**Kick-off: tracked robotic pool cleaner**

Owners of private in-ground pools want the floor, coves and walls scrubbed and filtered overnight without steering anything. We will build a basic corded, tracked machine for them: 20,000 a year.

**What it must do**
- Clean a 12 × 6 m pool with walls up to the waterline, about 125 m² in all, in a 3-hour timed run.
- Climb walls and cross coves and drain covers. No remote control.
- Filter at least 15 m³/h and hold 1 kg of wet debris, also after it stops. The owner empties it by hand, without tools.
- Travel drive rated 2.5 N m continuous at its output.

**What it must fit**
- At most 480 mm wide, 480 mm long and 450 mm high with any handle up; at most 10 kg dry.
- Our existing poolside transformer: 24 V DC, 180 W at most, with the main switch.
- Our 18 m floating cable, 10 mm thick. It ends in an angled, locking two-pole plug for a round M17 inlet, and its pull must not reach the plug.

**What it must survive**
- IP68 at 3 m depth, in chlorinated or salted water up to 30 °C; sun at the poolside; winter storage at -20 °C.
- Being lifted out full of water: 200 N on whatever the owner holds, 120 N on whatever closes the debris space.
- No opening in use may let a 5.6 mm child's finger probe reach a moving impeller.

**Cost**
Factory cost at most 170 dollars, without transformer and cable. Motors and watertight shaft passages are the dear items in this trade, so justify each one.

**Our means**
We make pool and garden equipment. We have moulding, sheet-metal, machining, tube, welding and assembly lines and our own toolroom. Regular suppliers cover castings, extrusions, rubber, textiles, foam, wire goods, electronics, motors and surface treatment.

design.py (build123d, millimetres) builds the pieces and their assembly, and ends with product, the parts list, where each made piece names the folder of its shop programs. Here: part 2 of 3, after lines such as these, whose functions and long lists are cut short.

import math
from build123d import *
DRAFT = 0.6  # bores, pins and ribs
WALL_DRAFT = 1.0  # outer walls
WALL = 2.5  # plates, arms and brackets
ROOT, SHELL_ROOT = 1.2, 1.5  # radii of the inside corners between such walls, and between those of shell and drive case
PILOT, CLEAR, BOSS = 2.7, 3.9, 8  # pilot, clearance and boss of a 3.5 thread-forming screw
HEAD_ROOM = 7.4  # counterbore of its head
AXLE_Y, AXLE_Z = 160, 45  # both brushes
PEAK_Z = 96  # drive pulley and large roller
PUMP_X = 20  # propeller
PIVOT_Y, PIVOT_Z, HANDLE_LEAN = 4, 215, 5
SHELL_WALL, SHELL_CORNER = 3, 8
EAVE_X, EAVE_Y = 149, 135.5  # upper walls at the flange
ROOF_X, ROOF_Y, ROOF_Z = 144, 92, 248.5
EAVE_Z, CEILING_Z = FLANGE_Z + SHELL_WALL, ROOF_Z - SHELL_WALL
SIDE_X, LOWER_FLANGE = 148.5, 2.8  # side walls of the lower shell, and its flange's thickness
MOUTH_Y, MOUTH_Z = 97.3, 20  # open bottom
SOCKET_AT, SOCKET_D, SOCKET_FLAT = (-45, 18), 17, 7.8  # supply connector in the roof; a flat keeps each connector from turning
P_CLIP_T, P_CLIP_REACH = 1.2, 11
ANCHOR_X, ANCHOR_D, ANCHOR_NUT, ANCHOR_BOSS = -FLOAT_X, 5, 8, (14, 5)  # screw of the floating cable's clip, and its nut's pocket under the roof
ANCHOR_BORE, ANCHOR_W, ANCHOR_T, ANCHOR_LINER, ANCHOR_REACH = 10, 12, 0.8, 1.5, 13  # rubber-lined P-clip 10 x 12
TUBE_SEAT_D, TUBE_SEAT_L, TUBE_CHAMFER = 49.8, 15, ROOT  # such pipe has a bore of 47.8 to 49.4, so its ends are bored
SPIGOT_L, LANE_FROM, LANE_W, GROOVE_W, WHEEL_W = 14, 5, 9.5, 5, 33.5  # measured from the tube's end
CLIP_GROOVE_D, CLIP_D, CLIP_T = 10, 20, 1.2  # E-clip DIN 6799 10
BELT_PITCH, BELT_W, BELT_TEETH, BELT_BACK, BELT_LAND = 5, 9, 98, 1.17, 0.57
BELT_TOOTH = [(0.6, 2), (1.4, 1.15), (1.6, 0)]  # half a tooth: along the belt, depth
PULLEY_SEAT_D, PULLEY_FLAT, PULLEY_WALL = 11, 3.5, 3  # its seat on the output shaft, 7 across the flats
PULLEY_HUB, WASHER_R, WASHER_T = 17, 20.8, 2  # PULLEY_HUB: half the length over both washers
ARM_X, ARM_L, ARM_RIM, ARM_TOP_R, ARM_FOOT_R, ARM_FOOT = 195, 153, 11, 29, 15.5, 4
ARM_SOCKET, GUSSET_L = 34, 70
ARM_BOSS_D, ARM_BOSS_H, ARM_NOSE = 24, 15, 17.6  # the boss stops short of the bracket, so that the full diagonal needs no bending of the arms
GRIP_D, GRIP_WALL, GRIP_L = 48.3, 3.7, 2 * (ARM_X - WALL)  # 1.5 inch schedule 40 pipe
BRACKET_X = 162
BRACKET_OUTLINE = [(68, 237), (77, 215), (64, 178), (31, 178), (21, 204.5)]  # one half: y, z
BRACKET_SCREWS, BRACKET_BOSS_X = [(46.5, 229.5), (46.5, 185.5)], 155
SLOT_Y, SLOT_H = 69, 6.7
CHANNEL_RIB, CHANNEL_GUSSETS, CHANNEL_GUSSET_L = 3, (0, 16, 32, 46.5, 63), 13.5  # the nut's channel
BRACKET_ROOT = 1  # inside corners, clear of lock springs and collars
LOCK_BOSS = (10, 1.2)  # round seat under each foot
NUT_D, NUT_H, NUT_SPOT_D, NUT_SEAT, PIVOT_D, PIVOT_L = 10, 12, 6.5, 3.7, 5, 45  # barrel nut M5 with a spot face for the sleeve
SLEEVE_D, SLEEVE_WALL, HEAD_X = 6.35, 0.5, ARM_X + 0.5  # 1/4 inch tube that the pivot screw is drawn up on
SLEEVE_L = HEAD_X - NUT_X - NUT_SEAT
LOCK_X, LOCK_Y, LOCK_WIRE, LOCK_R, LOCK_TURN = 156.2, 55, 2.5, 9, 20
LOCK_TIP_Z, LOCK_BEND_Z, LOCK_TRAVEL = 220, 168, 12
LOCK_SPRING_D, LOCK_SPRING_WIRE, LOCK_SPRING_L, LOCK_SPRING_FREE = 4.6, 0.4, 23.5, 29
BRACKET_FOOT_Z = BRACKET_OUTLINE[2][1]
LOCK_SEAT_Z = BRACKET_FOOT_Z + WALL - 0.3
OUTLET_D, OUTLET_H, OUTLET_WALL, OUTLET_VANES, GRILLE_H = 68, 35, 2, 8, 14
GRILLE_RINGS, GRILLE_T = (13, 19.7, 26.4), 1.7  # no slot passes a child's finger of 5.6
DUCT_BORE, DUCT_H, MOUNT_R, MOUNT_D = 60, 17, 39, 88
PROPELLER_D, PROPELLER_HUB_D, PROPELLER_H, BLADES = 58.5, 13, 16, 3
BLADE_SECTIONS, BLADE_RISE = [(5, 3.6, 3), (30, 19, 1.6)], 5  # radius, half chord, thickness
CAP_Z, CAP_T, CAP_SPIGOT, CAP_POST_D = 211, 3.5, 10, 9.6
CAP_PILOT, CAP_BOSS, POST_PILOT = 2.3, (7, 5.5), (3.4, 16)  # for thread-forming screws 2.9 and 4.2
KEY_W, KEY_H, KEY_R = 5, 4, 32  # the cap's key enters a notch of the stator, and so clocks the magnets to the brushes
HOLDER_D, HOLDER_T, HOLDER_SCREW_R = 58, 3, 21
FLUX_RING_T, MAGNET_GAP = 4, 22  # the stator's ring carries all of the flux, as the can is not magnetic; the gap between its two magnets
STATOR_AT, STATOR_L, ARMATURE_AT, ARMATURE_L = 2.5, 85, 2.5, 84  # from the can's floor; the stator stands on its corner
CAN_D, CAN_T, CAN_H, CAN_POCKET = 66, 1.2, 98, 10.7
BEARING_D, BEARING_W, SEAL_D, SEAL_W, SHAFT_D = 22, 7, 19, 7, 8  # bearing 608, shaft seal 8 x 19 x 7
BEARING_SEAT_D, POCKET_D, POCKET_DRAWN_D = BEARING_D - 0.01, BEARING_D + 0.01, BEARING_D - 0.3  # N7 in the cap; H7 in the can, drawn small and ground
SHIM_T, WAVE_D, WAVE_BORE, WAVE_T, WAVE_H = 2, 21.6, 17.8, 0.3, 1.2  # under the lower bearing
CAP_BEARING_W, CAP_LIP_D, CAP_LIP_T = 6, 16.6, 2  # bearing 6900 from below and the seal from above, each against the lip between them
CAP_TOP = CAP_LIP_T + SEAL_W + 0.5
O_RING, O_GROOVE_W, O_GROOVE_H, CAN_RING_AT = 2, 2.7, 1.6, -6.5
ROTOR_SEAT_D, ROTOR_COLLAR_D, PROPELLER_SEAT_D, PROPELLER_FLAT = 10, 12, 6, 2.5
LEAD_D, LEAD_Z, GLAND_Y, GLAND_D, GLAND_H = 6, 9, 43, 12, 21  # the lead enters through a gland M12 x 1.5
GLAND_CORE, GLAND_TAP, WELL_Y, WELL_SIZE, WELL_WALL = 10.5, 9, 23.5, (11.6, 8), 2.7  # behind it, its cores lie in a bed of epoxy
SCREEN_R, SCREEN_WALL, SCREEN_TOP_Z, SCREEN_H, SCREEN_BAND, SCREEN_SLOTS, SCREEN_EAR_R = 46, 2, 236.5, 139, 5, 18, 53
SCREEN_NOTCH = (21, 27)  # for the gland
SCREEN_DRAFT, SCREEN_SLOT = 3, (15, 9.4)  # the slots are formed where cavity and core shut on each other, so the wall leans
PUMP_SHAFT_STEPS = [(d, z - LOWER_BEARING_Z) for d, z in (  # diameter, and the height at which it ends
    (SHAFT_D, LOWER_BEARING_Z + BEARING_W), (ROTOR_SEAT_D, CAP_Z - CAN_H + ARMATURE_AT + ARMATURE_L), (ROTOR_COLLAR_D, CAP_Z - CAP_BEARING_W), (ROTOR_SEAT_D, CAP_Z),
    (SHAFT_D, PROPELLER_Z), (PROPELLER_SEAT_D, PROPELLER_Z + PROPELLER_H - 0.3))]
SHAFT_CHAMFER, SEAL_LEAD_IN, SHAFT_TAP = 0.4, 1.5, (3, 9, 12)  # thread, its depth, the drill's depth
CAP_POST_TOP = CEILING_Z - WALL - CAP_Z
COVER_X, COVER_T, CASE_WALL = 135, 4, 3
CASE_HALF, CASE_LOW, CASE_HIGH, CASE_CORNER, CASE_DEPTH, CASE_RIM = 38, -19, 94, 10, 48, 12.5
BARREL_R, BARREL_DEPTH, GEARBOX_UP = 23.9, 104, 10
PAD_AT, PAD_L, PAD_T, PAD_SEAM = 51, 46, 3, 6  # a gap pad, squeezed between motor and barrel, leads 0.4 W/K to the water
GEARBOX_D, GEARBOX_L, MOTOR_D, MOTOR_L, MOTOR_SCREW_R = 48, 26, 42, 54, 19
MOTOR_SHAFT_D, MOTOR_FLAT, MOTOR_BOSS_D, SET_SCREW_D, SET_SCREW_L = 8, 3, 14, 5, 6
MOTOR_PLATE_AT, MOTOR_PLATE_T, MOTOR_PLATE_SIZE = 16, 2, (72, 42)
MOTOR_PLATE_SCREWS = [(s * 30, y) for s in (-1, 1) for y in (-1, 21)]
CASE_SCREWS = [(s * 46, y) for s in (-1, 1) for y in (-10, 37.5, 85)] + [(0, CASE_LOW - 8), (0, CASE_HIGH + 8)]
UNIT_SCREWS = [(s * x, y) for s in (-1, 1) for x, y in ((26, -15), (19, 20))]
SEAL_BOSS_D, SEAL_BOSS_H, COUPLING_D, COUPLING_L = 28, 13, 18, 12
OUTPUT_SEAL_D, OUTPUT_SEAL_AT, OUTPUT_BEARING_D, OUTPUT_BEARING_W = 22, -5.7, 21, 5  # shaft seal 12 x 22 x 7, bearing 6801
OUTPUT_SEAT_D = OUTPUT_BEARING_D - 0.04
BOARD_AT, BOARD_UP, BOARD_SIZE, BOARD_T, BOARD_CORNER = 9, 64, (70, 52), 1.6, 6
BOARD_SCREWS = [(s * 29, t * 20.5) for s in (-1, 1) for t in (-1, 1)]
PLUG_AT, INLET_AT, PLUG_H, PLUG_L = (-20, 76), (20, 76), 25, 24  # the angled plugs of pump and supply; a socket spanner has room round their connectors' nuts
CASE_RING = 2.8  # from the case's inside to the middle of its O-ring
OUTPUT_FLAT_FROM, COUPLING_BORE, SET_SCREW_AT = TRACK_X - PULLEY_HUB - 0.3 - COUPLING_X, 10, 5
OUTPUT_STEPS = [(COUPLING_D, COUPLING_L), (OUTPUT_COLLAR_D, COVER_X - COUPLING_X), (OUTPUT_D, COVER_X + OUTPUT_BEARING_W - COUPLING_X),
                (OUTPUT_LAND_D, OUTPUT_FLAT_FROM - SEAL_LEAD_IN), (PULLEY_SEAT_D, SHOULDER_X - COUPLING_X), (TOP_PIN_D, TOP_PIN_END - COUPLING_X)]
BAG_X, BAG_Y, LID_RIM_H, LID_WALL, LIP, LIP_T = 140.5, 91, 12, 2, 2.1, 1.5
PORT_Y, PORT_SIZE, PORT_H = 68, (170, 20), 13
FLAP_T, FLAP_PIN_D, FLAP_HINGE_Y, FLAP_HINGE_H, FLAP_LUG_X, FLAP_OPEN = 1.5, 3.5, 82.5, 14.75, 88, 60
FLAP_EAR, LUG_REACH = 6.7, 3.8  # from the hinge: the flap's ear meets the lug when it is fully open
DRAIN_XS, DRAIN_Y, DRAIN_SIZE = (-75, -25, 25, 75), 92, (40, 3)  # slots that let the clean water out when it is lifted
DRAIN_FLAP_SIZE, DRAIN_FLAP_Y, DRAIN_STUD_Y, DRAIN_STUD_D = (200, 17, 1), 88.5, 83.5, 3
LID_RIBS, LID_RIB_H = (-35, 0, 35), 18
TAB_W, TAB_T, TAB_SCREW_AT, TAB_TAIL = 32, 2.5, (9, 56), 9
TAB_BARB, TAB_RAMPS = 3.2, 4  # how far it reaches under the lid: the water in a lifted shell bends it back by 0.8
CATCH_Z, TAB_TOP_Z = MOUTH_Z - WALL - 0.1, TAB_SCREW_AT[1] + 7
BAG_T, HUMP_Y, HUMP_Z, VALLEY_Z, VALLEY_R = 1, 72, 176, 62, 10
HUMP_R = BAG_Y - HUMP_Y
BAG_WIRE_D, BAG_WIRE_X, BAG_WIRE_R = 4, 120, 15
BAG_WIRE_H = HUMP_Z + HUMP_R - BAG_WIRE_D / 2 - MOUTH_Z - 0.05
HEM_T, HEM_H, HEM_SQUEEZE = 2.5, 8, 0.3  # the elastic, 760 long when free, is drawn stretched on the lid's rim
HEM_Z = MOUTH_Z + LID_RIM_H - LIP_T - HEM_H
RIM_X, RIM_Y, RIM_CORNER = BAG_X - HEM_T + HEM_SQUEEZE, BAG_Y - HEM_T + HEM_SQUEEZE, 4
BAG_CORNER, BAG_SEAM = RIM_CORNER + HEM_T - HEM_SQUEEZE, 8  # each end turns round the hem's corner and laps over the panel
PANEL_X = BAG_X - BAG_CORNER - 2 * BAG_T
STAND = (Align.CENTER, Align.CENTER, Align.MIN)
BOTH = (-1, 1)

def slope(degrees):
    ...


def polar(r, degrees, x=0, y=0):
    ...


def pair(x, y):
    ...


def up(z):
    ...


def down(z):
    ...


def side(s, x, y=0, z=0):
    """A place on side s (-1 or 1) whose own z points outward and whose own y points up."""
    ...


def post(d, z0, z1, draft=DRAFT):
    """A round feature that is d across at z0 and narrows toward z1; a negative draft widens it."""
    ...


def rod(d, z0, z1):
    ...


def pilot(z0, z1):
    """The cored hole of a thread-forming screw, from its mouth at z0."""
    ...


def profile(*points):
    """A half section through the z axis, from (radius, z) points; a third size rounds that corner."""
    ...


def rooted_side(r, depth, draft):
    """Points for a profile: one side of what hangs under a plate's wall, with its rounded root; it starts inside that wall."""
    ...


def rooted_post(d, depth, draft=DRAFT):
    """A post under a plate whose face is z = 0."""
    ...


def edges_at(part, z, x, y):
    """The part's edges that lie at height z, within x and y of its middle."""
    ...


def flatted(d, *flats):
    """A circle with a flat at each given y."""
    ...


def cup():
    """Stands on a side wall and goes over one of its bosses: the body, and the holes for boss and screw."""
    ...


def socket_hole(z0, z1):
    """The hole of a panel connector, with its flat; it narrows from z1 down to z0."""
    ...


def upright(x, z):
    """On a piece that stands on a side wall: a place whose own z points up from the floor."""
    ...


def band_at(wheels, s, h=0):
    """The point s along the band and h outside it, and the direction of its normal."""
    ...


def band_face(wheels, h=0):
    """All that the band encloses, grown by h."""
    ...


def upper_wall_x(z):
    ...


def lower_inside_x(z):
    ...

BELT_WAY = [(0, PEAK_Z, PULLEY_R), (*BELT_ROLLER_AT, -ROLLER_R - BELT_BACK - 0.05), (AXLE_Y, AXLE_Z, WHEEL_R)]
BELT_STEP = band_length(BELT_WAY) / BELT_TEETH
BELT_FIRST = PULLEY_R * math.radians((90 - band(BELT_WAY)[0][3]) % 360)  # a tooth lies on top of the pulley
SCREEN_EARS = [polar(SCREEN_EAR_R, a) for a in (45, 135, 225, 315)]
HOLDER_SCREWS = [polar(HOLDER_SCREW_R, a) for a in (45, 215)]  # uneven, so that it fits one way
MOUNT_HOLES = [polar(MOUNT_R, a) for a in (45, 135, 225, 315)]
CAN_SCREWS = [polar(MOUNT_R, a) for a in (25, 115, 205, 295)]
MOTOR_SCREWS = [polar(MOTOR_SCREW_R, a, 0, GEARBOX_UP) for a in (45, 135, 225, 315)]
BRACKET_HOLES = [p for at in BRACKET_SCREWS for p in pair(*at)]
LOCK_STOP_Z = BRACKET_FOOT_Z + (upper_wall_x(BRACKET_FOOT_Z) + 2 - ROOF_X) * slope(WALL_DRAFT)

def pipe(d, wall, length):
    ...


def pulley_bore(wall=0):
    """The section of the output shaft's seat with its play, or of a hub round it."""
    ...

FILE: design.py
def make_pulley_washer():
    """Keeps a belt in its lane; its hub fills the shaft up to the flats' shoulder or the top bush."""
    length = PULLEY_HUB - GROOVE_W / 2 - LANE_W
    with BuildPart() as washer:
        add(rod(2 * WASHER_R, 0, WASHER_T))
        extrude(up(WASHER_T) * pulley_bore(2), length - WASHER_T)
        extrude(pulley_bore(), length, mode=Mode.SUBTRACT)
    return washer.part


def make_belt():
    half = [(u, -BELT_LAND - depth) for u, depth in BELT_TOOTH]
    inside = [band_at(BELT_WAY, BELT_FIRST + k * BELT_STEP + u, h)[0] for k in range(BELT_TEETH) for u, h in [(-u, h) for u, h in half[::-1]] + half]
    with BuildPart() as belt:
        extrude(Face(band_face(BELT_WAY, BELT_BACK).outer_wire(), [Wire.make_polygon(inside)]), amount=BELT_W / 2, both=True)
    return belt.part


# ======== Handle

def make_handle_arm():
    """The pivot is the origin, z runs outward from its face."""
    ends = [(0, -ARM_FOOT, ARM_FOOT_R), (0, ARM_L, ARM_TOP_R)]
    socket, boss = ARM_L - ARM_TOP_R + 1.5, ARM_BOSS_D / 2 - 1
    with BuildPart() as arm:
        extrude(up(-ARM_RIM) * band_face(ends), ARM_RIM, taper=WALL_DRAFT)
        fillet(arm.edges().group_by(Axis.Z)[-1], 1.5)
        extrude(up(-ARM_RIM) * band_face(ends, -WALL), ARM_RIM - WALL, taper=WALL_DRAFT, mode=Mode.SUBTRACT)
        fillet(edges_at(arm.part, -WALL, ARM_TOP_R, ARM_L + ARM_TOP_R), ROOT)
        with BuildPart():  # boss and socket, whose roots end at the rim
            add(rooted_post(ARM_BOSS_D, ARM_BOSS_H, WALL_DRAFT), rotation=(0, 0, 90))
            with Locations((0, ARM_L)):
                add(rooted_post(2 * ARM_TOP_R - 0.5, ARM_SOCKET, WALL_DRAFT))
            extrude(band_face(ends, -0.2), -ARM_SOCKET, mode=Mode.INTERSECT)
        with BuildSketch(down(-WALL)):  # two ribs beside the rim
            for s in BOTH:
                Polygon(*[(s * x, y) for x, y in ((6.5, boss - 4), (8.3, boss - 4), (17.8, socket + 6), (16, socket + 6))][::s], align=None)
        extrude(amount=ARM_RIM - WALL - 0.5, taper=DRAFT)
        for y0, y1, top in ((socket, socket - GUSSET_L, ARM_SOCKET - 1), (boss, boss + 16, ARM_BOSS_H - 1)):  # gussets under the socket and over the boss
            way = math.copysign(1, y1 - y0)
            section = profile(*rooted_side(WALL / 2, top, DRAFT), *rooted_side(-WALL / 2, top, DRAFT)[::-1])
            gusset = extrude(Pos(0, y0) * section, abs(y1 - y0), dir=(0, way, 0), mode=Mode.PRIVATE)
            back = Plane((0, y0 + 2 * way, -top), z_dir=Vector(0, (top - ARM_RIM + 4) / (y0 - y1), 1))
            tip = Plane((0, y1, 0), z_dir=Vector(0, -way, slope(WALL_DRAFT)))
            add(gusset.split(back, Keep.TOP).split(tip, Keep.TOP))
        with Locations((0, ARM_L)):
            revolve(profile((0, -WALL), (GRIP_D / 2 + 0.02, -WALL, ROOT), (GRIP_D / 2 + 0.4, 0.6 - ARM_SOCKET), (GRIP_D / 2 + 0.9, -ARM_SOCKET), (0, -ARM_SOCKET)).moved(Pos(0, ARM_L)),
                    Axis((0, ARM_L, 0), (0, 0, 1)), mode=Mode.SUBTRACT)
        revolve(profile((5.7, -WALL, ROOT), (ARM_BOSS_D / 2 - WALL, -WALL, ROOT), (ARM_BOSS_D / 2 - WALL + 0.35, -ARM_BOSS_H), (5.35, -ARM_BOSS_H)), Axis.Z, mode=Mode.SUBTRACT)
        add(post(10.7, -ARM_BOSS_H, -ARM_NOSE, 5))
        add(post(SLEEVE_D + 0.2, 0, -ARM_NOSE, -0.52), mode=Mode.SUBTRACT)
        with Locations((0, ARM_L - 37), (0, ARM_L - 52)):  # two dimples on the face
            add(rod(2, -0.6, 0), mode=Mode.SUBTRACT)
    return arm.part


def make_handle_tube():
    """Its ends are chamfered to lead it in, and to clear the sockets' round corners."""
    with BuildPart() as tube:
        add(pipe(GRIP_D, GRIP_WALL, GRIP_L))
        chamfer(tube.edges().filter_by(GeomType.CIRCLE).group_by(SortBy.RADIUS)[-1], TUBE_CHAMFER)
    return tube.part


def make_pivot_sleeve():
    return pipe(SLEEVE_D, SLEEVE_WALL, SLEEVE_L)


def bracket_back():
    """The shell's leaning wall, as the handle bracket meets it."""
    return Plane((0, PIVOT_Z, upper_wall_x(PIVOT_Z) - BRACKET_X), x_dir=(1, 0, 0), z_dir=(0, EAVE_X - ROOF_X, ROOF_Z - EAVE_Z))


def make_handle_bracket():
    """z runs outward from its face, y up from the floor."""
    back, boss, channel = ROOF_X - BRACKET_X, BRACKET_BOSS_X - BRACKET_X, NUT_H / 2 + 0.35
    with BuildSketch() as outline:
        Polygon(*[(-y, z) for y, z in BRACKET_OUTLINE], *BRACKET_OUTLINE[::-1], align=None)
        fillet(outline.vertices(), 3)
    with BuildSketch() as rooms:  # the nut's channel between two ribs
        add(outline.sketch)
        offset(amount=-WALL + 0.2)
        with Locations(*[(0, PIVOT_Z + s * (channel + CHANNEL_RIB / 2)) for s in BOTH]):
            Rectangle(3 * SLOT_Y, CHANNEL_RIB, mode=Mode.SUBTRACT)
    with BuildPart() as bracket:
        extrude(up(back) * outline.sketch, -back, taper=WALL_DRAFT)
        fillet(bracket.edges().group_by(Axis.Z)[-1], 1.2)
        for room in rooms.faces():
            if abs(room.center().Y - PIVOT_Z) < channel:  # the nut runs in the channel's corners, which stay square
                extrude(up(back) * room, -back - WALL, taper=DRAFT, mode=Mode.SUBTRACT)
                continue
            with BuildPart(mode=Mode.SUBTRACT) as hollow:
                with BuildSketch(up(back)):  # shrunk and grown again, which rounds its corners
                    add(room)
                    offset(amount=-1.5 * BRACKET_ROOT)
                    offset(amount=1.5 * BRACKET_ROOT)
                extrude(amount=-back - WALL, taper=DRAFT)
                fillet(hollow.edges().group_by(Axis.Z)[-1], BRACKET_ROOT)
        with BuildSketch(down(-WALL)):  # gussets behind both ribs, which carry the lifted robot
            for s, ys in ((1, CHANNEL_GUSSETS), (-1, CHANNEL_GUSSETS[2:])):
                with Locations(*[p for y in ys for p in pair(y, PIVOT_Z + s * (channel + 1 + CHANNEL_GUSSET_L / 2))]):
                    Rectangle(1.8, CHANNEL_GUSSET_L)
        extrude(amount=-back - WALL, taper=DRAFT)
        with BuildSketch(up(-WALL)):
            with Locations((0, PIVOT_Z)):
                SlotOverall(2 * SLOT_Y, SLOT_H)
        extrude(amount=WALL, mode=Mode.SUBTRACT)
        with BuildSketch(down(-WALL)):  # a rib and a pad on which each lock collar stops
            with Locations(*pair(LOCK_Y + LOCK_SPRING_D / 2 + 1, LOCK_SEAT_Z + LOCK_SPRING_L - LOCK_TRAVEL)):
                Rectangle(1.8, LOCK_SPRING_L - LOCK_TRAVEL + 1, align=(Align.CENTER, Align.MAX))
        extrude(amount=BRACKET_X - LOCK_X, taper=DRAFT)
        with BuildSketch(down(-WALL)):
            with Locations(*pair(LOCK_Y, LOCK_SEAT_Z + LOCK_SPRING_L - LOCK_TRAVEL)):
                Rectangle(LOCK_SPRING_D + 1, 4, align=(Align.CENTER, Align.MAX))
        extrude(amount=BRACKET_X - WALL - LOCK_X - LOCK_SPRING_D / 2 - 0.2)
        with Locations(*BRACKET_HOLES):
            add(post(HEAD_ROOM + 3.4, -WALL, boss))
            add(post(BOSS + 0.4, boss, back, -DRAFT), mode=Mode.SUBTRACT)
            add(post(HEAD_ROOM, 0, boss + WALL), mode=Mode.SUBTRACT)
            add(rod(CLEAR, boss, boss + WALL), mode=Mode.SUBTRACT)
        with Locations(*[upright(t * LOCK_Y, LOCK_X - BRACKET_X) for t in BOTH]):  # guides of the lock wires
            add(post(LOCK_BOSS[0], BRACKET_FOOT_Z + 1, BRACKET_FOOT_Z - LOCK_BOSS[1], 15))
            add(rod(LOCK_WIRE + 0.3, BRACKET_FOOT_Z - LOCK_BOSS[1], PIVOT_Z), mode=Mode.SUBTRACT)
        split(bisect_by=bracket_back(), keep=Keep.TOP)
    return bracket.part


def bent_wire(d, path):
    with BuildPart() as wire:
        with BuildSketch(Plane(path @ 0, z_dir=path % 0)):
            Circle(d / 2)
        sweep(path=path)
    return wire.part


def make_lock_wire():
    """The long leg crosses the slot and shuts the barrel nut into its end; the short one stops against the bracket's foot."""
    with BuildLine(Plane.XZ) as path:
        Line((0, LOCK_TIP_Z - LOCK_BEND_Z), (0, 0))
        ThreePointArc((0, 0), (LOCK_R, -LOCK_R), (2 * LOCK_R, 0))
        Line((2 * LOCK_R, 0), (2 * LOCK_R, LOCK_STOP_Z - LOCK_BEND_Z))
    return bent_wire(LOCK_WIRE, path.wire())


def make_lock_spring():
    with BuildPart() as spring:
        add(rod(LOCK_SPRING_D, 0, LOCK_SPRING_L))
        add(rod(LOCK_SPRING_D - 2 * LOCK_SPRING_WIRE, 0, LOCK_SPRING_L), mode=Mode.SUBTRACT)
    return spring.part


def make_barrel_nut():
    """Slides and swivels in the bracket's channel."""
    with BuildPart() as nut:
        Cylinder(NUT_D / 2, NUT_H)
        with Locations(side(1, 0)):
            add(rod(PIVOT_D, -NUT_D, NUT_D), mode=Mode.SUBTRACT)
            add(rod(NUT_SPOT_D, NUT_SEAT, NUT_D), mode=Mode.SUBTRACT)
    return nut.part


# ======== Outlet and pump

def make_outlet_top():
    """z runs up from the roof."""
    r, low = OUTLET_D / 2, OUTLET_H - GRILLE_H
    inner = r - OUTLET_WALL
    with BuildPart() as outlet:
        revolve(profile((inner + 0.4, 0), (MOUNT_D / 2, 0), (MOUNT_D / 2, WALL), (r + 0.4, WALL, ROOT), (r, OUTLET_H - 0.5), (r - 0.5, OUTLET_H), (inner + 0.3, OUTLET_H), (inner + 0.1, low)), Axis.Z)
        with BuildSketch(up(low)):
            with PolarLocations(r / 2, OUTLET_VANES):
                Rectangle(r - 2, 1.8)
        extrude(amount=GRILLE_H - 1, taper=WALL_DRAFT)
        with BuildSketch(up(low)):
            for ring in GRILLE_RINGS[::-1]:
                Circle(ring + GRILLE_T / 2)
                Circle(ring - GRILLE_T / 2, mode=Mode.SUBTRACT)
        extrude(amount=GRILLE_H - 1, taper=WALL_DRAFT)
        add(post(PROPELLER_HUB_D + 1, low, OUTLET_H - 1, WALL_DRAFT))
        add(post(PROPELLER_HUB_D - 3, low, OUTLET_H - 3), mode=Mode.SUBTRACT)
        with Locations(*MOUNT_HOLES):
            add([rod(4.5, 0, WALL), rod(8.4, WALL, WALL + ROOT)], mode=Mode.SUBTRACT)  # each screw's head keeps a flat seat
    return outlet.part


def make_outlet_duct():
    """The propeller's throat; z runs up from its flange under the roof."""
    r, top = DUCT_BORE / 2, WALL + SHELL_WALL + DUCT_H
    with BuildPart() as duct:
        revolve(profile((r + 2, 0), (MOUNT_D / 2, 0), (MOUNT_D / 2, WALL), (r + OUTLET_WALL + 0.2, WALL, ROOT), (r + OUTLET_WALL - 0.05, top - 0.5), (r + OUTLET_WALL - 0.5, top),
                        (r - 0.15, top), (r + 0.1, 2.5), (r + 0.7, 0.8)), Axis.Z)
        with Locations(*MOUNT_HOLES):
            add(rod(4.5, 0, WALL), mode=Mode.SUBTRACT)
    return duct.part


def make_propeller():
    """Three twisted blades of about 50 mm pitch; turning anticlockwise from above, they lift the water."""
    mid = PROPELLER_H / 2
    with BuildPart() as blade:
        for r, c, t in BLADE_SECTIONS:
            with BuildSketch(Plane.YZ.offset(r)):
                Polygon((-c, mid + BLADE_RISE - t / 2), (c, mid - BLADE_RISE - t / 2), (c, mid - BLADE_RISE + t / 2), (-c, mid + BLADE_RISE + t / 2), align=None)
        loft(ruled=True)
        add(rod(PROPELLER_D, 0, PROPELLER_H), mode=Mode.INTERSECT)
    with BuildPart() as propeller:
        add(post(PROPELLER_HUB_D, 0, PROPELLER_H))
        with PolarLocations(0, BLADES):
            add(blade.part)
        extrude(flatted(PROPELLER_SEAT_D + 0.32, PROPELLER_FLAT + 0.16), PROPELLER_H, taper=0.52, mode=Mode.SUBTRACT)
    return propeller.part


def make_pump_shaft():
    """Lower bearing seat (k5), armature seat, collar, upper bearing seat (k5), the seal's thinner land with its lead-in, and the propeller's flat."""
    (d0, z0), (d1, z1), (d2, z2), (d3, z3), (d4, z4), (d5, z5) = PUMP_SHAFT_STEPS
    c, (m, tapped, drilled) = SHAFT_CHAMFER, SHAFT_TAP
    core = (m - 0.5) / 2
    with BuildPart() as shaft:
        revolve(profile((0, 0), (d0 / 2 - c, 0), (d0 / 2, c), (d0 / 2, z0), (d1 / 2 - c, z0), (d1 / 2, z0 + c), (d1 / 2, z1), (d2 / 2, z1), (d2 / 2, z2), (d3 / 2, z2),
                        (d3 / 2, z3 - c), (d3 / 2 - c, z3), (d4 / 2, z3), (d4 / 2, z4 - SEAL_LEAD_IN), (d4 / 2 - c, z4), (d5 / 2, z4), (d5 / 2, z5 - c), (d5 / 2 - c, z5),
                        (m / 2, z5), (m / 2, z5 - tapped), (core, z5 - tapped), (core, z5 - drilled), (0, z5 - drilled - core * slope(31))), Axis.Z)
        with Locations((0, PROPELLER_FLAT, z4)):
            Box(d1, d1, z5 - z4, align=(Align.CENTER, Align.MIN, Align.MIN), mode=Mode.SUBTRACT)
    return shaft.part


def arch(width, y0, y1, z0):
    """A round-topped block about the lead's way, from y0 to y1 in front of the pump's axis."""
    with BuildPart() as block:
        with BuildSketch(up(z0)):
            with Locations((0, -(y0 + y1) / 2)):
                Rectangle(width, y1 - y0)
        extrude(amount=LEAD_Z + width / 2 - z0, taper=DRAFT)
        fillet(block.edges().group_by(Axis.Z)[-1].filter_by(Axis.Y), width / 2 - 0.4)
    return block.part


def well(play=0):
    """The pocket in the pump cap that holds the lead's bed of epoxy."""
    return arch(WELL_SIZE[0] - 2 * play, WELL_Y - WELL_SIZE[1] / 2 + play, WELL_Y + WELL_SIZE[1] / 2 - play, 0)


def lead_way(d, y0, y1, draft=0):
    return Location((0, 0, LEAD_Z), (90, 0, 0)) * post(d, y0, y1, draft)


def pump_cap_moulding():
    """The cap as it leaves the mould, with stock on spigot and seats; z runs up from the can's flange."""
    r, bearing, seal, lip = CAN_D / 2, BEARING_D / 2, SEAL_D / 2, CAP_LIP_D / 2
    with BuildPart() as cap:
        revolve(profile((seal - 0.25, CAP_TOP), (seal + 3.2, CAP_TOP), (seal + 3.4, CAP_T + 1), (seal + 4.4, CAP_T), (MOUNT_D / 2 - 0.1, CAP_T), (MOUNT_D / 2, 0), (r + 0.4, 0),
                        (r + 0.2, -CAP_SPIGOT), (HOLDER_D / 2 + 0.3, -CAP_SPIGOT), (HOLDER_D / 2 + 0.1, 0), (bearing + 3.3, 0), (bearing + 3.1, -CAP_BEARING_W),
                        (bearing - 0.25, -CAP_BEARING_W), (bearing - 0.35, -0.2), (lip, -0.2), (lip, CAP_LIP_T + 0.2), (seal - 0.35, CAP_LIP_T + 0.2)), Axis.Z)
        with BuildSketch(down(-CAP_SPIGOT)):
            with Locations((0, KEY_R)):
                Rectangle(KEY_W, KEY_R - HOLDER_D / 2 - 0.5, align=(Align.CENTER, Align.MAX))
        extrude(amount=KEY_H, taper=WALL_DRAFT)
        with Locations(*MOUNT_HOLES):
            add(post(CAP_POST_D, CAP_T, CAP_POST_TOP))
            add([post(POST_PILOT[0] + 0.2, CAP_POST_TOP, CAP_POST_TOP - POST_PILOT[1]), post(4.4, 0, CAP_POST_TOP - POST_PILOT[1])], mode=Mode.SUBTRACT)
        with Locations(*CAN_SCREWS):
            add(post(CAP_BOSS[0], CAP_T, CAP_T + CAP_BOSS[1], 2))
            add(post(CAP_PILOT + 0.1, 0, CAP_T + CAP_BOSS[1]), mode=Mode.SUBTRACT)
        with Locations(*HOLDER_SCREWS):
            add(post(CAP_BOSS[0], 0, HOLDER_T - CAP_SPIGOT, 2))
            add(post(CAP_PILOT + 0.1, HOLDER_T - CAP_SPIGOT, 1), mode=Mode.SUBTRACT)
        add(arch(WELL_SIZE[0] + 2 * WELL_WALL, WELL_Y - WELL_SIZE[1] / 2 - WELL_WALL, MOUNT_D / 2, 0))
        add([well(), lead_way(GLAND_CORE - 0.2, GLAND_Y, WELL_Y, DRAFT)], mode=Mode.SUBTRACT)
        split(bisect_by=Plane.XZ.offset(GLAND_Y), keep=Keep.BOTTOM)  # the gland's face
    return cap.part


def make_pump_cap():
    """Holds the upper bearing, the shaft seal, the brush holder and the lead's gland; plastic, as it lies wet against stainless steel."""
    r, groove, c = CAN_D / 2 - 0.1, CAN_D / 2 - O_GROOVE_H, SHAFT_CHAMFER
    low, high = CAN_RING_AT - O_GROOVE_W / 2, CAN_RING_AT + O_GROOVE_W / 2
    with BuildPart() as cap:
        add(pump_cap_moulding())
        revolve(profile((r - 0.5, -CAP_SPIGOT), (r, 0.5 - CAP_SPIGOT), (r, low), (groove, low), (groove, high), (r, high), (r, 0), (r + 2, 0), (r + 2, -CAP_SPIGOT)), Axis.Z, mode=Mode.SUBTRACT)
        for d, floor, mouth in ((BEARING_SEAT_D, 0, -CAP_BEARING_W), (SEAL_D, CAP_LIP_T, CAP_TOP)):
            revolve(profile((0, floor), (d / 2, floor), (d / 2, mouth - math.copysign(c, mouth)), (d / 2 + c, mouth), (0, mouth)), Axis.Z, mode=Mode.SUBTRACT)
        add([lead_way(GLAND_CORE, GLAND_Y, WELL_Y), lead_way(GLAND_D, GLAND_Y, GLAND_Y - GLAND_TAP)], mode=Mode.SUBTRACT)
    return cap.part


def can_form(grow):
    """The drawn can's inside (grow 0) or outside as a solid, with its flange."""
    r, pocket, rim = CAN_D / 2 + grow, POCKET_DRAWN_D / 2 + grow, MOUNT_D
    corners = [((r, -grow), 2.8 - grow), ((r, -CAN_H - grow), 3 + grow), ((pocket, -CAN_H - grow), 2.4 - grow), ((pocket, -CAN_H - CAN_POCKET - grow), 1 + grow)]
    with BuildPart() as form:
        with BuildSketch(Plane.XZ) as half:
            Polygon(*[(0, 5), (rim, 5), (rim, -grow), *[p for p, _ in corners], (0, -CAN_H - CAN_POCKET - grow)][::-1], align=None)
            for p, radius in corners:
                fillet(half.vertices().sort_by_distance((*p, 0))[0], radius)
        revolve(axis=Axis.Z)
    return form.part


def make_pump_can():
    """Deep-drawn, with a pocket for the lower bearing."""
    with BuildPart() as can:
        add(can_form(CAN_T))
        add(can_form(0), mode=Mode.SUBTRACT)
        add(rod(MOUNT_D, -2 * CAN_H, 0), mode=Mode.INTERSECT)
        add(rod(POCKET_D, SHIM_T - CAN_H - CAN_POCKET, -CAN_H), mode=Mode.SUBTRACT)
        with Locations(*CAN_SCREWS):
            add(rod(3.4, -CAN_T, 0), mode=Mode.SUBTRACT)
    return can.part


def make_pump_stator():
    with BuildPart() as stator:
        add(rod(CAN_D - 0.1, 0, STATOR_L))  # flux ring
        add(rod(CAN_D - 2 * FLUX_RING_T, 0, STATOR_L), mode=Mode.SUBTRACT)
        with Locations((0, CAN_D / 2, STATOR_L)):  # notch for the cap's key, midway between the poles
            Box(KEY_W + 0.2, 3 * FLUX_RING_T, 2 * KEY_H, mode=Mode.SUBTRACT)
        with BuildSketch(up(7)):  # two ferrite arcs
            Circle(CAN_D / 2 - FLUX_RING_T)
            Circle(23.5, mode=Mode.SUBTRACT)
            Rectangle(MAGNET_GAP, CAN_D, mode=Mode.SUBTRACT)
        extrude(amount=56)
    return stator.part


def make_pump_armature():
    """Pressed on up to the shaft's collar; the commutator's cone pushes the brushes back as it goes in."""
    bore = (ROTOR_SEAT_D - 0.03) / 2
    with BuildPart() as armature:
        revolve(profile((bore, 0), (16, 0), (20, 4), (20, 9), (23, 9), (23, 61), (20, 61), (20, 66), (13, 70), (10, 70), (10, ARMATURE_L - 2), (8, ARMATURE_L), (bore, ARMATURE_L)), Axis.Z)
        with PolarLocations(23, 12):  # slots of the laminated core
            with Locations((0, 0, 35)):
                Box(4, 2, 52, mode=Mode.SUBTRACT)
    return armature.part


def make_brush_holder():
    with BuildPart() as holder:
        add(rod(HOLDER_D, 0, HOLDER_T))
        add(rod(24, 0, HOLDER_T), mode=Mode.SUBTRACT)
        with Locations(*HOLDER_SCREWS):
            add(rod(3.4, 0, HOLDER_T), mode=Mode.SUBTRACT)
        with PolarLocations(19, 2):  # brass guides and their carbon brushes
            with Locations((0, 0, -5.5)):
                Box(14, 8, 11)
            with Locations((-7, 0, -6)):
                Box(3.96, 6, 8)
        with Locations(*pair(2.5, -WELL_Y)):  # tags
            add(rod(2, HOLDER_T, 5))
    return holder.part


def make_potting():
    with BuildPart() as bed:
        add([well(0.02), lead_way(GLAND_CORE - 0.04, GLAND_Y - GLAND_TAP, WELL_Y)])
        add(lead_way(LEAD_D + 0.1, GLAND_Y, WELL_Y + 3), mode=Mode.SUBTRACT)
    return bed.part

def screen_room():
    return post(2 * SCREEN_R, 0, SCREEN_WALL - SCREEN_H, SCREEN_DRAFT)


def screen_notch():
    """It is open at the top, for the pump's gland."""
    with BuildPart() as notch:
        with BuildSketch(down(0)):
            with Locations((0, -SCREEN_R)):
                Rectangle(SCREEN_NOTCH[0], 10)
        extrude(amount=SCREEN_NOTCH[1], taper=SCREEN_DRAFT)
    return notch.part


def screen_outside():
    floor = SCREEN_R - SCREEN_H * slope(SCREEN_DRAFT)
    with BuildPart() as screen:
        add(post(2 * (SCREEN_R + SCREEN_WALL), 0, -SCREEN_H, SCREEN_DRAFT))
        with BuildSketch(down(0)):
            with Locations(*[(-x, y) for x, y in SCREEN_EARS]):
                Circle(7)
        extrude(amount=WALL)
        with BuildPart(mode=Mode.PRIVATE) as slot:
            with BuildSketch(up(-SCREEN_H)):
                with Locations((floor - 1.7, 0)):
                    Rectangle(*SCREEN_SLOT, align=(Align.MIN, Align.CENTER))
            extrude(amount=SCREEN_H - SCREEN_BAND, taper=DRAFT)
        with Locations(*[Rot(0, 0, 270 + k * 360 / SCREEN_SLOTS) for k in range(2, SCREEN_SLOTS - 1)]):  # three are left out under the notch
            add(slot.part, mode=Mode.SUBTRACT)
        with Locations(*SCREEN_EARS):
            add(rod(CLEAR, -WALL, 0), mode=Mode.SUBTRACT)
    return screen.part


def make_screen():
    """A slotted basket that keeps the bag off the pump; z runs up from its flange's top."""
    with BuildPart() as screen:
        add(screen_outside())
        add(screen_room(), mode=Mode.SUBTRACT)
        add(screen_notch(), mode=Mode.SUBTRACT)
    return screen.part


# ======== Drive unit. z runs inward from the cover's inner face, y up from the shaft

def case_outline(grow):
    with BuildSketch() as outline:
        with Locations((0, (CASE_LOW + CASE_HIGH) / 2)):
            RectangleRounded(2 * (CASE_HALF + grow), CASE_HIGH - CASE_LOW + 2 * grow, CASE_CORNER + grow)
    return outline.sketch


def case_flange():
    with BuildSketch() as flange:
        with Locations((0, (CASE_LOW + CASE_HIGH) / 2)):
            RectangleRounded(2 * (CASE_HALF + CASE_RIM), CASE_HIGH - CASE_LOW + 2 * CASE_RIM, 8)
    return flange.sketch


def make_drive_case():
    with BuildPart() as barrel:  # the motor's room
        add(post(2 * BARREL_R, CASE_DEPTH, BARREL_DEPTH))
        fillet(barrel.edges().group_by(Axis.Z)[-1], SHELL_ROOT)
    with BuildPart() as case:
        extrude(case_outline(CASE_WALL), CASE_DEPTH + CASE_WALL, taper=WALL_DRAFT)
        fillet(case.edges().group_by(Axis.Z)[-1], 4)
        extrude(case_flange(), 4, taper=WALL_DRAFT)
        with Locations((0, GEARBOX_UP)):
            add(post(2 * (BARREL_R + WALL), CASE_DEPTH, BARREL_DEPTH + WALL))
        fillet(case.edges().group_by(Axis.Z)[-1], 4)
        for level, radius in ((1, ROOT), (2, SHELL_ROOT)):  # the box's root, which stays clear of the screws' bosses, and the barrel's
            fillet(case.faces().filter_by(Plane.XY).sort_by(Axis.Z)[level].inner_wires()[0].edges(), radius)
        with Locations(*CASE_SCREWS):
            add(post(BOSS - 0.5, 4, 11))
            add(pilot(0, 11), mode=Mode.SUBTRACT)
        with BuildPart(mode=Mode.SUBTRACT) as room:
            extrude(case_outline(0), CASE_DEPTH, taper=WALL_DRAFT)
            fillet(room.edges().group_by(Axis.Z)[-1], SHELL_ROOT)
        with Locations((0, GEARBOX_UP)):
            add([barrel.part, post(2 * BARREL_R + 2, CASE_DEPTH, CASE_DEPTH + 2, 30)], mode=Mode.SUBTRACT)
        with BuildSketch():  # O-ring groove
            add(case_outline(CASE_RING + O_GROOVE_W / 2))
            add(case_outline(CASE_RING - O_GROOVE_W / 2), mode=Mode.SUBTRACT)
        extrude(amount=O_GROOVE_H, mode=Mode.SUBTRACT)
        with Locations(PLUG_AT, INLET_AT):
            add(socket_hole(CASE_DEPTH, CASE_DEPTH + CASE_WALL), mode=Mode.SUBTRACT)
    return case.part


def make_drive_cover():
    with BuildPart() as cover:
        extrude(down(0) * case_flange(), COVER_T, taper=WALL_DRAFT)
        with BuildSketch():  # lip that centres the case
            add(case_outline(-0.25))
            add(case_outline(-2), mode=Mode.SUBTRACT)
        extrude(amount=2)
        add([post(SEAL_BOSS_D + 0.1, -COVER_T, -SEAL_BOSS_H), post(OUTPUT_BEARING_D + 5, 0, 2, 10)])
        for x, y in UNIT_SCREWS:  # blind bosses that stand on the shell's wall
            with Locations((x, y)):
                end = COVER_X - lower_inside_x(PEAK_Z + y)
                add([post(BOSS, -COVER_T, end), post(BOSS - 1.5, 0, 2, 10)])
                add(pilot(end, 0), mode=Mode.SUBTRACT)
        for spots, top in ((MOTOR_PLATE_SCREWS, MOTOR_PLATE_AT), ([(x, BOARD_UP + y) for x, y in BOARD_SCREWS], BOARD_AT)):
            with Locations(*spots):
                add(post(BOSS - 1, 0, top))
                add(pilot(top, 0), mode=Mode.SUBTRACT)
        lip, bearing, seal = COUPLING_D / 2 + 0.3, OUTPUT_SEAT_D / 2, OUTPUT_SEAL_D / 2  # the seats of bearing and seal are bored in line
        revolve(profile((0, 2), (lip, 2), (lip, 0), (bearing, 0), (bearing, -OUTPUT_BEARING_W), (bearing + 0.15, OUTPUT_SEAL_AT), (seal, OUTPUT_SEAL_AT),
                        (seal, 0.6 - SEAL_BOSS_H), (seal + 0.5, -SEAL_BOSS_H), (0, -SEAL_BOSS_H)), Axis.Z, mode=Mode.SUBTRACT)
        with Locations(*CASE_SCREWS):
            add(post(CLEAR + 0.1, -COVER_T, 0), mode=Mode.SUBTRACT)
    return cover.part


def make_motor_plate():
    with BuildPart() as plate:
        with BuildSketch():
            with Locations((0, GEARBOX_UP)):
                RectangleRounded(*MOTOR_PLATE_SIZE, 4)
            Circle(MOTOR_BOSS_D / 2 + 0.1, mode=Mode.SUBTRACT)
            with Locations(*MOTOR_SCREWS):
                Circle(3.4 / 2, mode=Mode.SUBTRACT)
            with Locations(*MOTOR_PLATE_SCREWS):
                Circle(CLEAR / 2, mode=Mode.SUBTRACT)
        extrude(amount=MOTOR_PLATE_T)
    return plate.part


def make_gear_motor():
    """z runs back from the gearbox's face; the shaft stands off its middle."""
    end = GEARBOX_L + MOTOR_L
    with BuildPart() as motor:
        with Locations((0, GEARBOX_UP)):
            add(rod(GEARBOX_D, 0, GEARBOX_L))
            add(rod(MOTOR_D, GEARBOX_L, end))
            fillet(motor.edges().group_by(Axis.Z)[-1], 1.5)
            add(rod(13, end, end + 3))
            with Locations(*[(x, 12, end) for x in (-8, 8)]):  # tags
                Box(3, 0.6, 5, align=STAND)
        add(rod(MOTOR_BOSS_D, -3, 0))
        add(rod(MOTOR_SHAFT_D + 0.1, -3, 8), mode=Mode.SUBTRACT)
        with Locations(*MOTOR_SCREWS):
            add(rod(3, 0, 6), mode=Mode.SUBTRACT)
    return motor.part


def make_gap_pad():
    """Wrapped round the motor; the wires lie in its seam."""
    with BuildPart() as pad:
        add(make_ring(MOTOR_D, MOTOR_D + 2 * PAD_T, PAD_L))
        Box(PAD_SEAM, MOTOR_D, PAD_L, align=(Align.CENTER, Align.MIN, Align.MIN), mode=Mode.SUBTRACT)
    return pad.part


def make_gear_motor_shaft():
    with BuildPart() as shaft:
        add(rod(MOTOR_SHAFT_D, -13, 8))
        chamfer(shaft.edges().group_by(Axis.Z)[0], 0.4)
        with Locations((0, MOTOR_FLAT, -13)):
            Box(MOTOR_SHAFT_D, 2, 9.5, align=(Align.CENTER, Align.MIN, Align.MIN), mode=Mode.SUBTRACT)
    return shaft.part


def make_output_shaft():
    """Socket for the gear motor, collar, bearing seat (k5), seal land with its lead-in, the pulley's two flats and the tip that runs in the top bush."""
    (d0, z0), (d1, z1), (d2, z2), (d3, z3), (d4, z4), (d5, z5) = OUTPUT_STEPS
    c, bore, drill, drilled = SHAFT_CHAMFER, MOTOR_SHAFT_D / 2 + 0.01, MOTOR_SHAFT_D / 2 - 0.1, COUPLING_BORE + 0.6
    with BuildPart() as shaft:
        revolve(profile((bore, 0), (d0 / 2 - c, 0), (d0 / 2, c), (d0 / 2, z0), (d1 / 2, z0), (d1 / 2, z1), (d2 / 2, z1), (d2 / 2, z2), (d3 / 2, z2), (d3 / 2, z3),
                        (d4 / 2, OUTPUT_FLAT_FROM), (d4 / 2, z4 - c), (d4 / 2 - c, z4), (d5 / 2, z4), (d5 / 2, z5 - c), (d5 / 2 - c, z5),
                        (0, z5), (0, drilled + drill * slope(20)), (drill, drilled), (drill, COUPLING_BORE), (bore, COUPLING_BORE)), Axis.Z)
        with Locations(*[(0, s * (PULLEY_FLAT + d0 / 2), OUTPUT_FLAT_FROM) for s in BOTH]):
            Box(d0, d0, z5, align=STAND, mode=Mode.SUBTRACT)
        with Locations(Location((0, 0, SET_SCREW_AT), (-90, 0, 0))):
            add(rod(SET_SCREW_D, 0, d0), mode=Mode.SUBTRACT)
    return shaft.part


def make_board():
    with BuildPart() as board:
        with BuildSketch():
            RectangleRounded(*BOARD_SIZE, BOARD_CORNER)
            with Locations(*BOARD_SCREWS):
                Circle(CLEAR / 2, mode=Mode.SUBTRACT)
        extrude(amount=BOARD_T)
    return board.part


def make_case_ring():
    path = case_outline(CASE_RING).faces()[0].outer_wire()
    with BuildPart() as ring:
        with BuildSketch(Plane((CASE_HALF + CASE_RING, CASE_HIGH / 2, 0), z_dir=(0, 1, 0))):
            Circle(O_RING / 2)
        sweep(path=path)
    return ring.part


# ======== Lid and bag

def make_lid():
    """z runs up from the face that meets the shell's mouth."""
    with BuildPart() as lid:
        with BuildSketch(down(0)):
            RectangleRounded(2 * SIDE_X - 0.4, 2 * MOUTH_Y, SHELL_CORNER)
        extrude(amount=WALL, taper=WALL_DRAFT)
        with BuildSketch():  # rim for the bag's hem, and its lip
            RectangleRounded(2 * RIM_X, 2 * RIM_Y, RIM_CORNER)
        extrude(amount=LID_RIM_H)
        with BuildSketch(down(LID_RIM_H)):
            RectangleRounded(2 * (RIM_X + LIP), 2 * (RIM_Y + LIP), RIM_CORNER + LIP)
        extrude(amount=LIP_T)
        with BuildSketch(down(LID_RIM_H)):
            RectangleRounded(2 * (RIM_X - LID_WALL), 2 * (RIM_Y - LID_WALL), RIM_CORNER - LID_WALL)
        extrude(amount=LID_RIM_H, taper=DRAFT, mode=Mode.SUBTRACT)
        with BuildPart():  # ribs carry the water of a lifted shell to the two tabs
            with BuildSketch():
                with Locations(*[(0, y) for y in LID_RIBS]):
                    Rectangle(2 * RIM_X - LID_WALL, 1.8)
            ribs = extrude(amount=LID_RIB_H, taper=DRAFT)
            chamfer(ribs.edges().filter_by_position(Axis.Z, LID_RIB_H - 0.1, LID_RIB_H + 0.1).filter_by(Axis.Y), LID_RIB_H - LID_RIM_H + 0.5)
        for s in BOTH:  # intake ports and the flaps' lugs
            with BuildSketch():
                with Locations((0, s * PORT_Y)):
                    RectangleRounded(PORT_SIZE[0] + 2 * LID_WALL, PORT_SIZE[1] + 2 * LID_WALL, 5)
            extrude(amount=PORT_H, taper=WALL_DRAFT)
            with BuildSketch(up(-WALL)):
                with Locations((0, s * PORT_Y)):
                    RectangleRounded(*PORT_SIZE, 3)
            extrude(amount=PORT_H + WALL, taper=WALL_DRAFT, mode=Mode.SUBTRACT)
            with BuildSketch():
                with Locations(*pair(FLAP_LUG_X + 1.5, s * (FLAP_HINGE_Y + 1))):
                    Rectangle(2.6, 2 * (LUG_REACH + 1))
            extrude(amount=FLAP_HINGE_H + 8, taper=DRAFT)
            with Locations(side(1, 0, s * FLAP_HINGE_Y, FLAP_HINGE_H)):
                add(rod(FLAP_PIN_D + 0.4, -FLAP_LUG_X - 4, FLAP_LUG_X + 4), mode=Mode.SUBTRACT)
            with BuildSketch(up(-WALL)):  # drain slots outside the bag, and the holes for their flap's studs
                with Locations(*[(x, s * DRAIN_Y) for x in DRAIN_XS]):
                    SlotOverall(*DRAIN_SIZE)
                with Locations(*[(x, s * DRAIN_STUD_Y) for x in DRAIN_XS]):
                    Circle(DRAIN_STUD_D / 2)
            extrude(amount=WALL, mode=Mode.SUBTRACT)
        with Locations(*pair(BAG_WIRE_X, HUMP_Y), *pair(BAG_WIRE_X, -HUMP_Y)):
            add(post(BOSS, 0, LID_RIM_H))
            add(rod(BAG_WIRE_D - 0.08, 0, LID_RIM_H), mode=Mode.SUBTRACT)
    return lid.part


def make_flap():
    """Hinged about x; the leaf lies toward -y. The intake lifts it; it is heavier than water, and sinks shut when the pump stops."""
    reach, low = FLAP_HINGE_Y - PORT_Y + PORT_SIZE[1] / 2 + LID_WALL, PORT_H - FLAP_HINGE_H
    with BuildPart() as flap:
        with BuildSketch(up(low)):
            with Locations((0, -reach / 2)):
                RectangleRounded(2 * FLAP_LUG_X - 1, reach, 1)
            with Locations((0, -FLAP_EAR)):
                Rectangle(2 * FLAP_LUG_X + 5, 7, align=(Align.CENTER, Align.MAX))
        extrude(amount=FLAP_T)
        for s in BOTH:
            with Locations(side(s, 0)):
                add(rod(FLAP_PIN_D, FLAP_LUG_X - 8, FLAP_LUG_X + 2.5))
    return flap.part


def make_drain_flap():
    """Suction holds it shut under the drain slots, and the water's weight bends it open; z runs up from the lid's underside."""
    r = DRAIN_STUD_D / 2
    stud = Solid.revolve(profile((0, 0), (r, 0), (r, WALL), (r + 0.6, WALL), (r + 0.6, WALL + 0.5), (r - 0.4, WALL + 2.5), (0, WALL + 2.5)), 360, Axis.Z)
    with BuildPart() as flap:
        with BuildSketch(down(0)):
            RectangleRounded(*DRAIN_FLAP_SIZE[:2], 2)
        extrude(amount=DRAIN_FLAP_SIZE[2])
        with Locations(*[(x, DRAIN_STUD_Y - DRAIN_FLAP_Y) for x in DRAIN_XS]):
            add(stud)
    return flap.part


def make_lock_tab():
    """A springy strip whose ledge holds the lid, with ramps under it; z runs outward from the shell's wall, y up from the floor."""
    barb, tail, under = TAB_BARB + 0.2, CATCH_Z - TAB_TAIL, CATCH_Z - 1.4
    body, holes = cup()
    with BuildPart() as tab:
        with BuildSketch(Plane.YZ):
            Polygon((TAB_TOP_Z, 0), (TAB_TOP_Z, TAB_T), (tail, TAB_T), (tail, 0), (under - 0.8, 0), (under, -barb), (CATCH_Z, -barb), (CATCH_Z, 0), align=None)
        extrude(amount=TAB_W / 2, both=True)
        with BuildSketch(*[Plane.YZ.offset((k - (TAB_RAMPS - 1) / 2) * TAB_W / TAB_RAMPS) for k in range(TAB_RAMPS)]):
            Polygon((under, 0), (tail + 1, 0), (under, -barb), align=None)
        extrude(amount=1, both=True)
        with Locations(*pair(*TAB_SCREW_AT)):
            add(body)
            add(holes, mode=Mode.SUBTRACT)
    return tab.part


def make_bag_wire():
    """Its legs are sprung into the lid's sockets, and the bag holds it down."""
    with BuildLine(Plane.XZ) as path:
        FilletPolyline((-BAG_WIRE_X, 0), (-BAG_WIRE_X, BAG_WIRE_H), (BAG_WIRE_X, BAG_WIRE_H), (BAG_WIRE_X, 0), radius=BAG_WIRE_R)
    return bent_wire(BAG_WIRE_D, path.wire())


def bag_section(grow, foot=HEM_Z):
    """Two humps beside the motors: the bag's inside (grow 0) or outside."""
    r, valley = HUMP_R + grow, VALLEY_Z - BAG_T + grow
    with BuildSketch() as section:
        with Locations((0, foot)):
            Rectangle(2 * (HUMP_Y + r), HUMP_Z - foot, align=(Align.CENTER, Align.MIN))
        with Locations(*pair(HUMP_Y, HUMP_Z)):
            Circle(r)
        with Locations((0, valley)):
            RectangleRounded(2 * (HUMP_Y - r), 2 * HUMP_Z, VALLEY_R + BAG_T - grow, align=(Align.CENTER, Align.MIN), mode=Mode.SUBTRACT)
    return section.sketch


def make_bag_panel():
    with BuildPart() as panel:
        with BuildSketch():
            add(bag_section(BAG_T))
            add(bag_section(0), mode=Mode.SUBTRACT)
        extrude(amount=PANEL_X, both=True)
    return panel.part


def bag_end_form(grow):
    """The inside (grow 0) or outside of an end, as a solid that runs on down to the floor; z runs outward from the panel's edge."""
    with BuildPart() as form:
        extrude(bag_section(grow, 0), BAG_X - PANEL_X + grow)
        fillet(form.edges().group_by(Axis.Z)[-1].filter_by(lambda e: e.center().Y > HEM_Z), BAG_CORNER + grow)
        loft([bag_section(BAG_T + grow, 0), up(2 * BAG_T) * bag_section(grow, 0)], ruled=True)
        extrude(up(-BAG_SEAM) * bag_section(BAG_T + grow, 0), BAG_SEAM)
    return form.part


def make_bag_end():
    """Its seam allowance is turned round the hem's corners and sewn over the panel."""
    with BuildPart() as end:
        add(bag_end_form(BAG_T))
        add(bag_end_form(0), mode=Mode.SUBTRACT)
        split(bisect_by=Plane.XZ.offset(-HEM_Z), keep=Keep.BOTTOM)
    return end.part


def make_hem():
    with BuildPart() as hem:
        with BuildSketch():
            RectangleRounded(2 * BAG_X, 2 * BAG_Y, BAG_CORNER)
            RectangleRounded(2 * (BAG_X - HEM_T), 2 * (BAG_Y - HEM_T), BAG_CORNER - HEM_T, mode=Mode.SUBTRACT)
        extrude(amount=HEM_H)
    return hem.part


# ======== Standard parts

def make_screw(d, length, head_d, head_h, point=0.0, socket=False):
    """Pan or button head on z = 0, shank toward -z; point: the length of a thread-forming tip."""
    tip = [(0.1 * d, -length), (d / 2, point - length)] if point else [(0.38 * d, -length), (d / 2, 0.12 * d - length)]
    with BuildPart() as screw:
        with BuildSketch(Plane.XZ):
            with BuildLine():
                Polyline((0.27 * head_d, head_h), (0, head_h), (0, -length), *tip, (d / 2, 0), (head_d / 2, 0), (head_d / 2, head_h * (0.15 if socket else 0.45)))
                RadiusArc((head_d / 2, head_h * (0.15 if socket else 0.45)), (0.27 * head_d, head_h), -0.45 * head_d)
            make_face()
        revolve(axis=Axis.Z)
        with BuildSketch(up(head_h)):
            if socket:
                RegularPolygon(0.3 * d, 6, major_radius=False)
            else:
                Rectangle(0.5 * head_d, 0.12 * head_d)
                Rectangle(0.12 * head_d, 0.5 * head_d)
        extrude(amount=-0.55 * head_h, mode=Mode.SUBTRACT)
    return screw.part


def make_tapping_screw(d, length):
    head_d, head_h = {2.9: (5.5, 2.4), 3.5: (6.6, 2.9), 4.2: (8, 3.5)}[d]
    return make_screw(d, length, head_d, head_h, point=0.8 * d)


def make_ring(bore, d, h):
    with BuildPart() as ring:
        add(rod(d, 0, h))
        add(rod(bore, 0, h), mode=Mode.SUBTRACT)
    return ring.part


def make_wave_washer():
    def rim(d):
        wave = (WAVE_H - WAVE_T) / 2
        return Edge.make_spline([(*polar(d / 2, a), wave + wave * math.cos(math.radians(3 * a))) for a in range(0, 360, 10)], periodic=True)

    with BuildPart() as washer:
        extrude(Face.make_surface_from_curves(rim(WAVE_BORE), rim(WAVE_D)), WAVE_T, dir=(0, 0, 1))
    return washer.part


def make_set_screw():
    with BuildPart() as screw:
        add(rod(SET_SCREW_D, -SET_SCREW_L, 0))
        chamfer(screw.edges().group_by(Axis.Z)[0], 0.6)
        add(nut_blank(2.5, -2.3, 0), mode=Mode.SUBTRACT)
    return screw.part


def make_e_clip():
    with BuildPart() as clip:
        with BuildSketch():
            Circle(CLIP_D / 2)
            Circle(CLIP_GROOVE_D / 2, mode=Mode.SUBTRACT)
            Polygon((0, -4.1), (3, -4.1), (CLIP_D / 2, -6), (CLIP_D / 2, 6), (3, 4.1), (0, 4.1), align=None, mode=Mode.SUBTRACT)
            with Locations(polar(5.2, 125), polar(5.2, -125)):
                Circle(2.4, mode=Mode.SUBTRACT)
        extrude(amount=CLIP_T)
    return clip.part


def make_o_ring(bore):
    with BuildPart() as ring:
        Torus((bore + O_RING) / 2, O_RING / 2)
    return ring.part


def make_shaft_seal(bore, d):
    """The back lies on z = 0, the sprung lip faces the water at +z."""
    r, out, w = bore / 2, d / 2, SEAL_W
    with BuildPart() as seal:
        revolve(profile((out - 0.4, 0), (out, 0.7), (out, w - 0.7), (out - 0.4, w), (out - 1.4, w), (out - 1.5, 2), (r + 2, 2), (r + 2, 4), (r + 2.8, 4.6), (r + 2, 6.6),
                        (r + 1.5, 6.6), (r, 5), (r + 1.2, 2), (r, 0.7), (r, 0.3), (r + 1.5, 0)), Axis.Z)
    return seal.part


def nut_blank(across, z0, z1):
    with BuildPart() as nut:
        with BuildSketch(up(z0)):
            RegularPolygon(across / 2, 6, major_radius=False)
        extrude(amount=z1 - z0)
    return nut.part


def make_gland():
    with BuildPart() as gland:
        revolve(profile((0, -7), (GLAND_D / 2, -7), (GLAND_D / 2, 0), (7.5, 0), (7.5, 1), (6.2, 1), (6.2, 6), (7.2, 6), (7.2, 16), (6.3, 19.3), (4.7, GLAND_H), (0, GLAND_H)), Axis.Z)
        add([nut_blank(15, 1, 5), nut_blank(15, 6, 13.5)])
        add(rod(LEAD_D + 0.1, -7, GLAND_H), mode=Mode.SUBTRACT)
    return gland.part


def make_locknut(d, across, h):
    with BuildPart() as nut:
        add(nut_blank(across, 0, h))
        add(rod(d, 0, h), mode=Mode.SUBTRACT)
    return nut.part


def make_supply_connector():
    """Two pins in a keyed, threaded shroud, on which the floating cable's plug is locked. It goes in from behind the panel, at z = 0."""
    r = SOCKET_D / 2
    with BuildPart() as connector:
        revolve(profile((0, -14), (5, -14), (7, -3), (r + 3.5, -3), (r + 3.5, 0), (r, 0), (r, 17), (r - 2, 17), (r - 2, 7), (0, 7)), Axis.Z)
        with Locations(*pair(2.8, 0)):
            add(rod(2, 7, 15))
        with Locations((0, r - 2.3, 7)):
            Box(2, 1.6, 9, align=STAND)
        with Locations((0, -SOCKET_FLAT)):
            Box(SOCKET_D, r, 17, align=(Align.CENTER, Align.MAX, Align.MIN), mode=Mode.SUBTRACT)
    return connector.part


def make_panel_connector(pins):
    """An inlet with pins, or a socket; its flange and sealing ring lie on the panel's face, at z = 0."""
    r = SOCKET_D / 2
    with BuildPart() as connector:
        revolve(profile((0, -10), (r, -10), (r, 0), (r + 3.5, 0), (r + 3.5, 3), (r, 3), (r, 12), (0, 12)), Axis.Z)
        with Locations((0, -SOCKET_FLAT, -10)):
            Box(SOCKET_D, r, 10, align=(Align.CENTER, Align.MAX, Align.MIN), mode=Mode.SUBTRACT)
        with Locations(*pair(2.8, 0)):
            add(rod(2, 12, 19) if pins else rod(2.05, 4, 12), mode=Mode.ADD if pins else Mode.SUBTRACT)
    return connector.part


def make_angled_plug(pins):
    """Drawn as it is locked on its socket; the lead leaves along y."""
    r = SOCKET_D / 2
    with BuildPart() as plug:
        revolve(profile((r, 4), (r + 2.5, 4), (r + 2.5, 15), (r + 1.5, 16), (7, 16), (7, PLUG_H + 4.5), (5.5, PLUG_H + 6), (0, PLUG_H + 6), (0, 12), (r, 12)), Axis.Z)
        with Locations(Location((0, 0, PLUG_H), (-90, 0, 0))):
            add(post(11, 0, PLUG_L, 3))
        with Locations(*pair(2.8, 0)):
            add(rod(2, 5, 12) if pins else rod(2.05, 12, 19.2), mode=Mode.ADD if pins else Mode.SUBTRACT)
    return plug.part


def make_p_clip():
    """The lower leg lies on z = 0, the lead runs along y over the origin, the screw stands at +x."""
    r = LEAD_D / 2 + 0.05
    with BuildPart() as clip:
        with BuildSketch(Plane.XZ):
            with Locations((0, r + P_CLIP_T)):
                Circle(r + P_CLIP_T)
            Rectangle(P_CLIP_REACH + 5, 2 * P_CLIP_T, align=(Align.MIN, Align.MIN))
            with Locations((0, r + P_CLIP_T)):
                Circle(r, mode=Mode.SUBTRACT)
        extrude(amount=5, both=True)
        with Locations((P_CLIP_REACH, 0)):
            add(rod(4.4, 0, 2 * P_CLIP_T), mode=Mode.SUBTRACT)
    return clip.part


def make_cable_clip_band():
    """The lower leg lies on z = 0, the cable runs along y over the origin, the screw stands at +x; drawn shut."""
    r = ANCHOR_BORE / 2 + ANCHOR_LINER
    with BuildPart() as clip:
        with BuildSketch(Plane.XZ):
            with Locations((0, r + ANCHOR_T)):
                Circle(r + ANCHOR_T)
            Rectangle(ANCHOR_REACH + ANCHOR_W / 2, 2 * ANCHOR_T, align=(Align.MIN, Align.MIN))
            with Locations((0, r + ANCHOR_T)):
                Circle(r, mode=Mode.SUBTRACT)
        extrude(amount=ANCHOR_W / 2, both=True)
        fillet(clip.edges().filter_by(Axis.Z).group_by(Axis.X)[-1], 0.4 * ANCHOR_W)
        with Locations((ANCHOR_REACH, 0)):
            add(rod(ANCHOR_D + 0.3, 0, 2 * ANCHOR_T), mode=Mode.SUBTRACT)
    return clip.part


def make_cable_clip_liner():
    r = ANCHOR_BORE / 2 + ANCHOR_LINER
    with BuildPart() as liner:
        with Locations(Location((0, 0, r + ANCHOR_T), (90, 0, 0))):
            add(pipe(2 * r, ANCHOR_LINER, ANCHOR_W + 2.4))
    return liner.part


def make_anchor_nut():
    """With a nylon insert."""
    with BuildPart() as nut:
        add([nut_blank(ANCHOR_NUT, 0, 4.7), post(7.5, 4.7, 6.2, 20)])
        add(rod(ANCHOR_D, 0, 6.2), mode=Mode.SUBTRACT)
    return nut.part


# ======== Places
FLIP = Rot(180, 0, 0)
PUMP = Pos(PUMP_X, 0, 0)
UNIT = side(1, -COVER_X, 0, PEAK_Z)
MOTOR_FACE, CASE_BACK = MOTOR_PLATE_AT + MOTOR_PLATE_T, CASE_DEPTH + CASE_WALL
HANDLE = Pos(0, PIVOT_Y, PIVOT_Z) * Rot(HANDLE_LEAN, 0, 0)
ENDS = [(s, y) for y in (-AXLE_Y, AXLE_Y) for s in BOTH]  # front drive side, front idle side, rear drive side, rear idle side
LOCKS = [(s, t) for s in BOTH for t in BOTH]
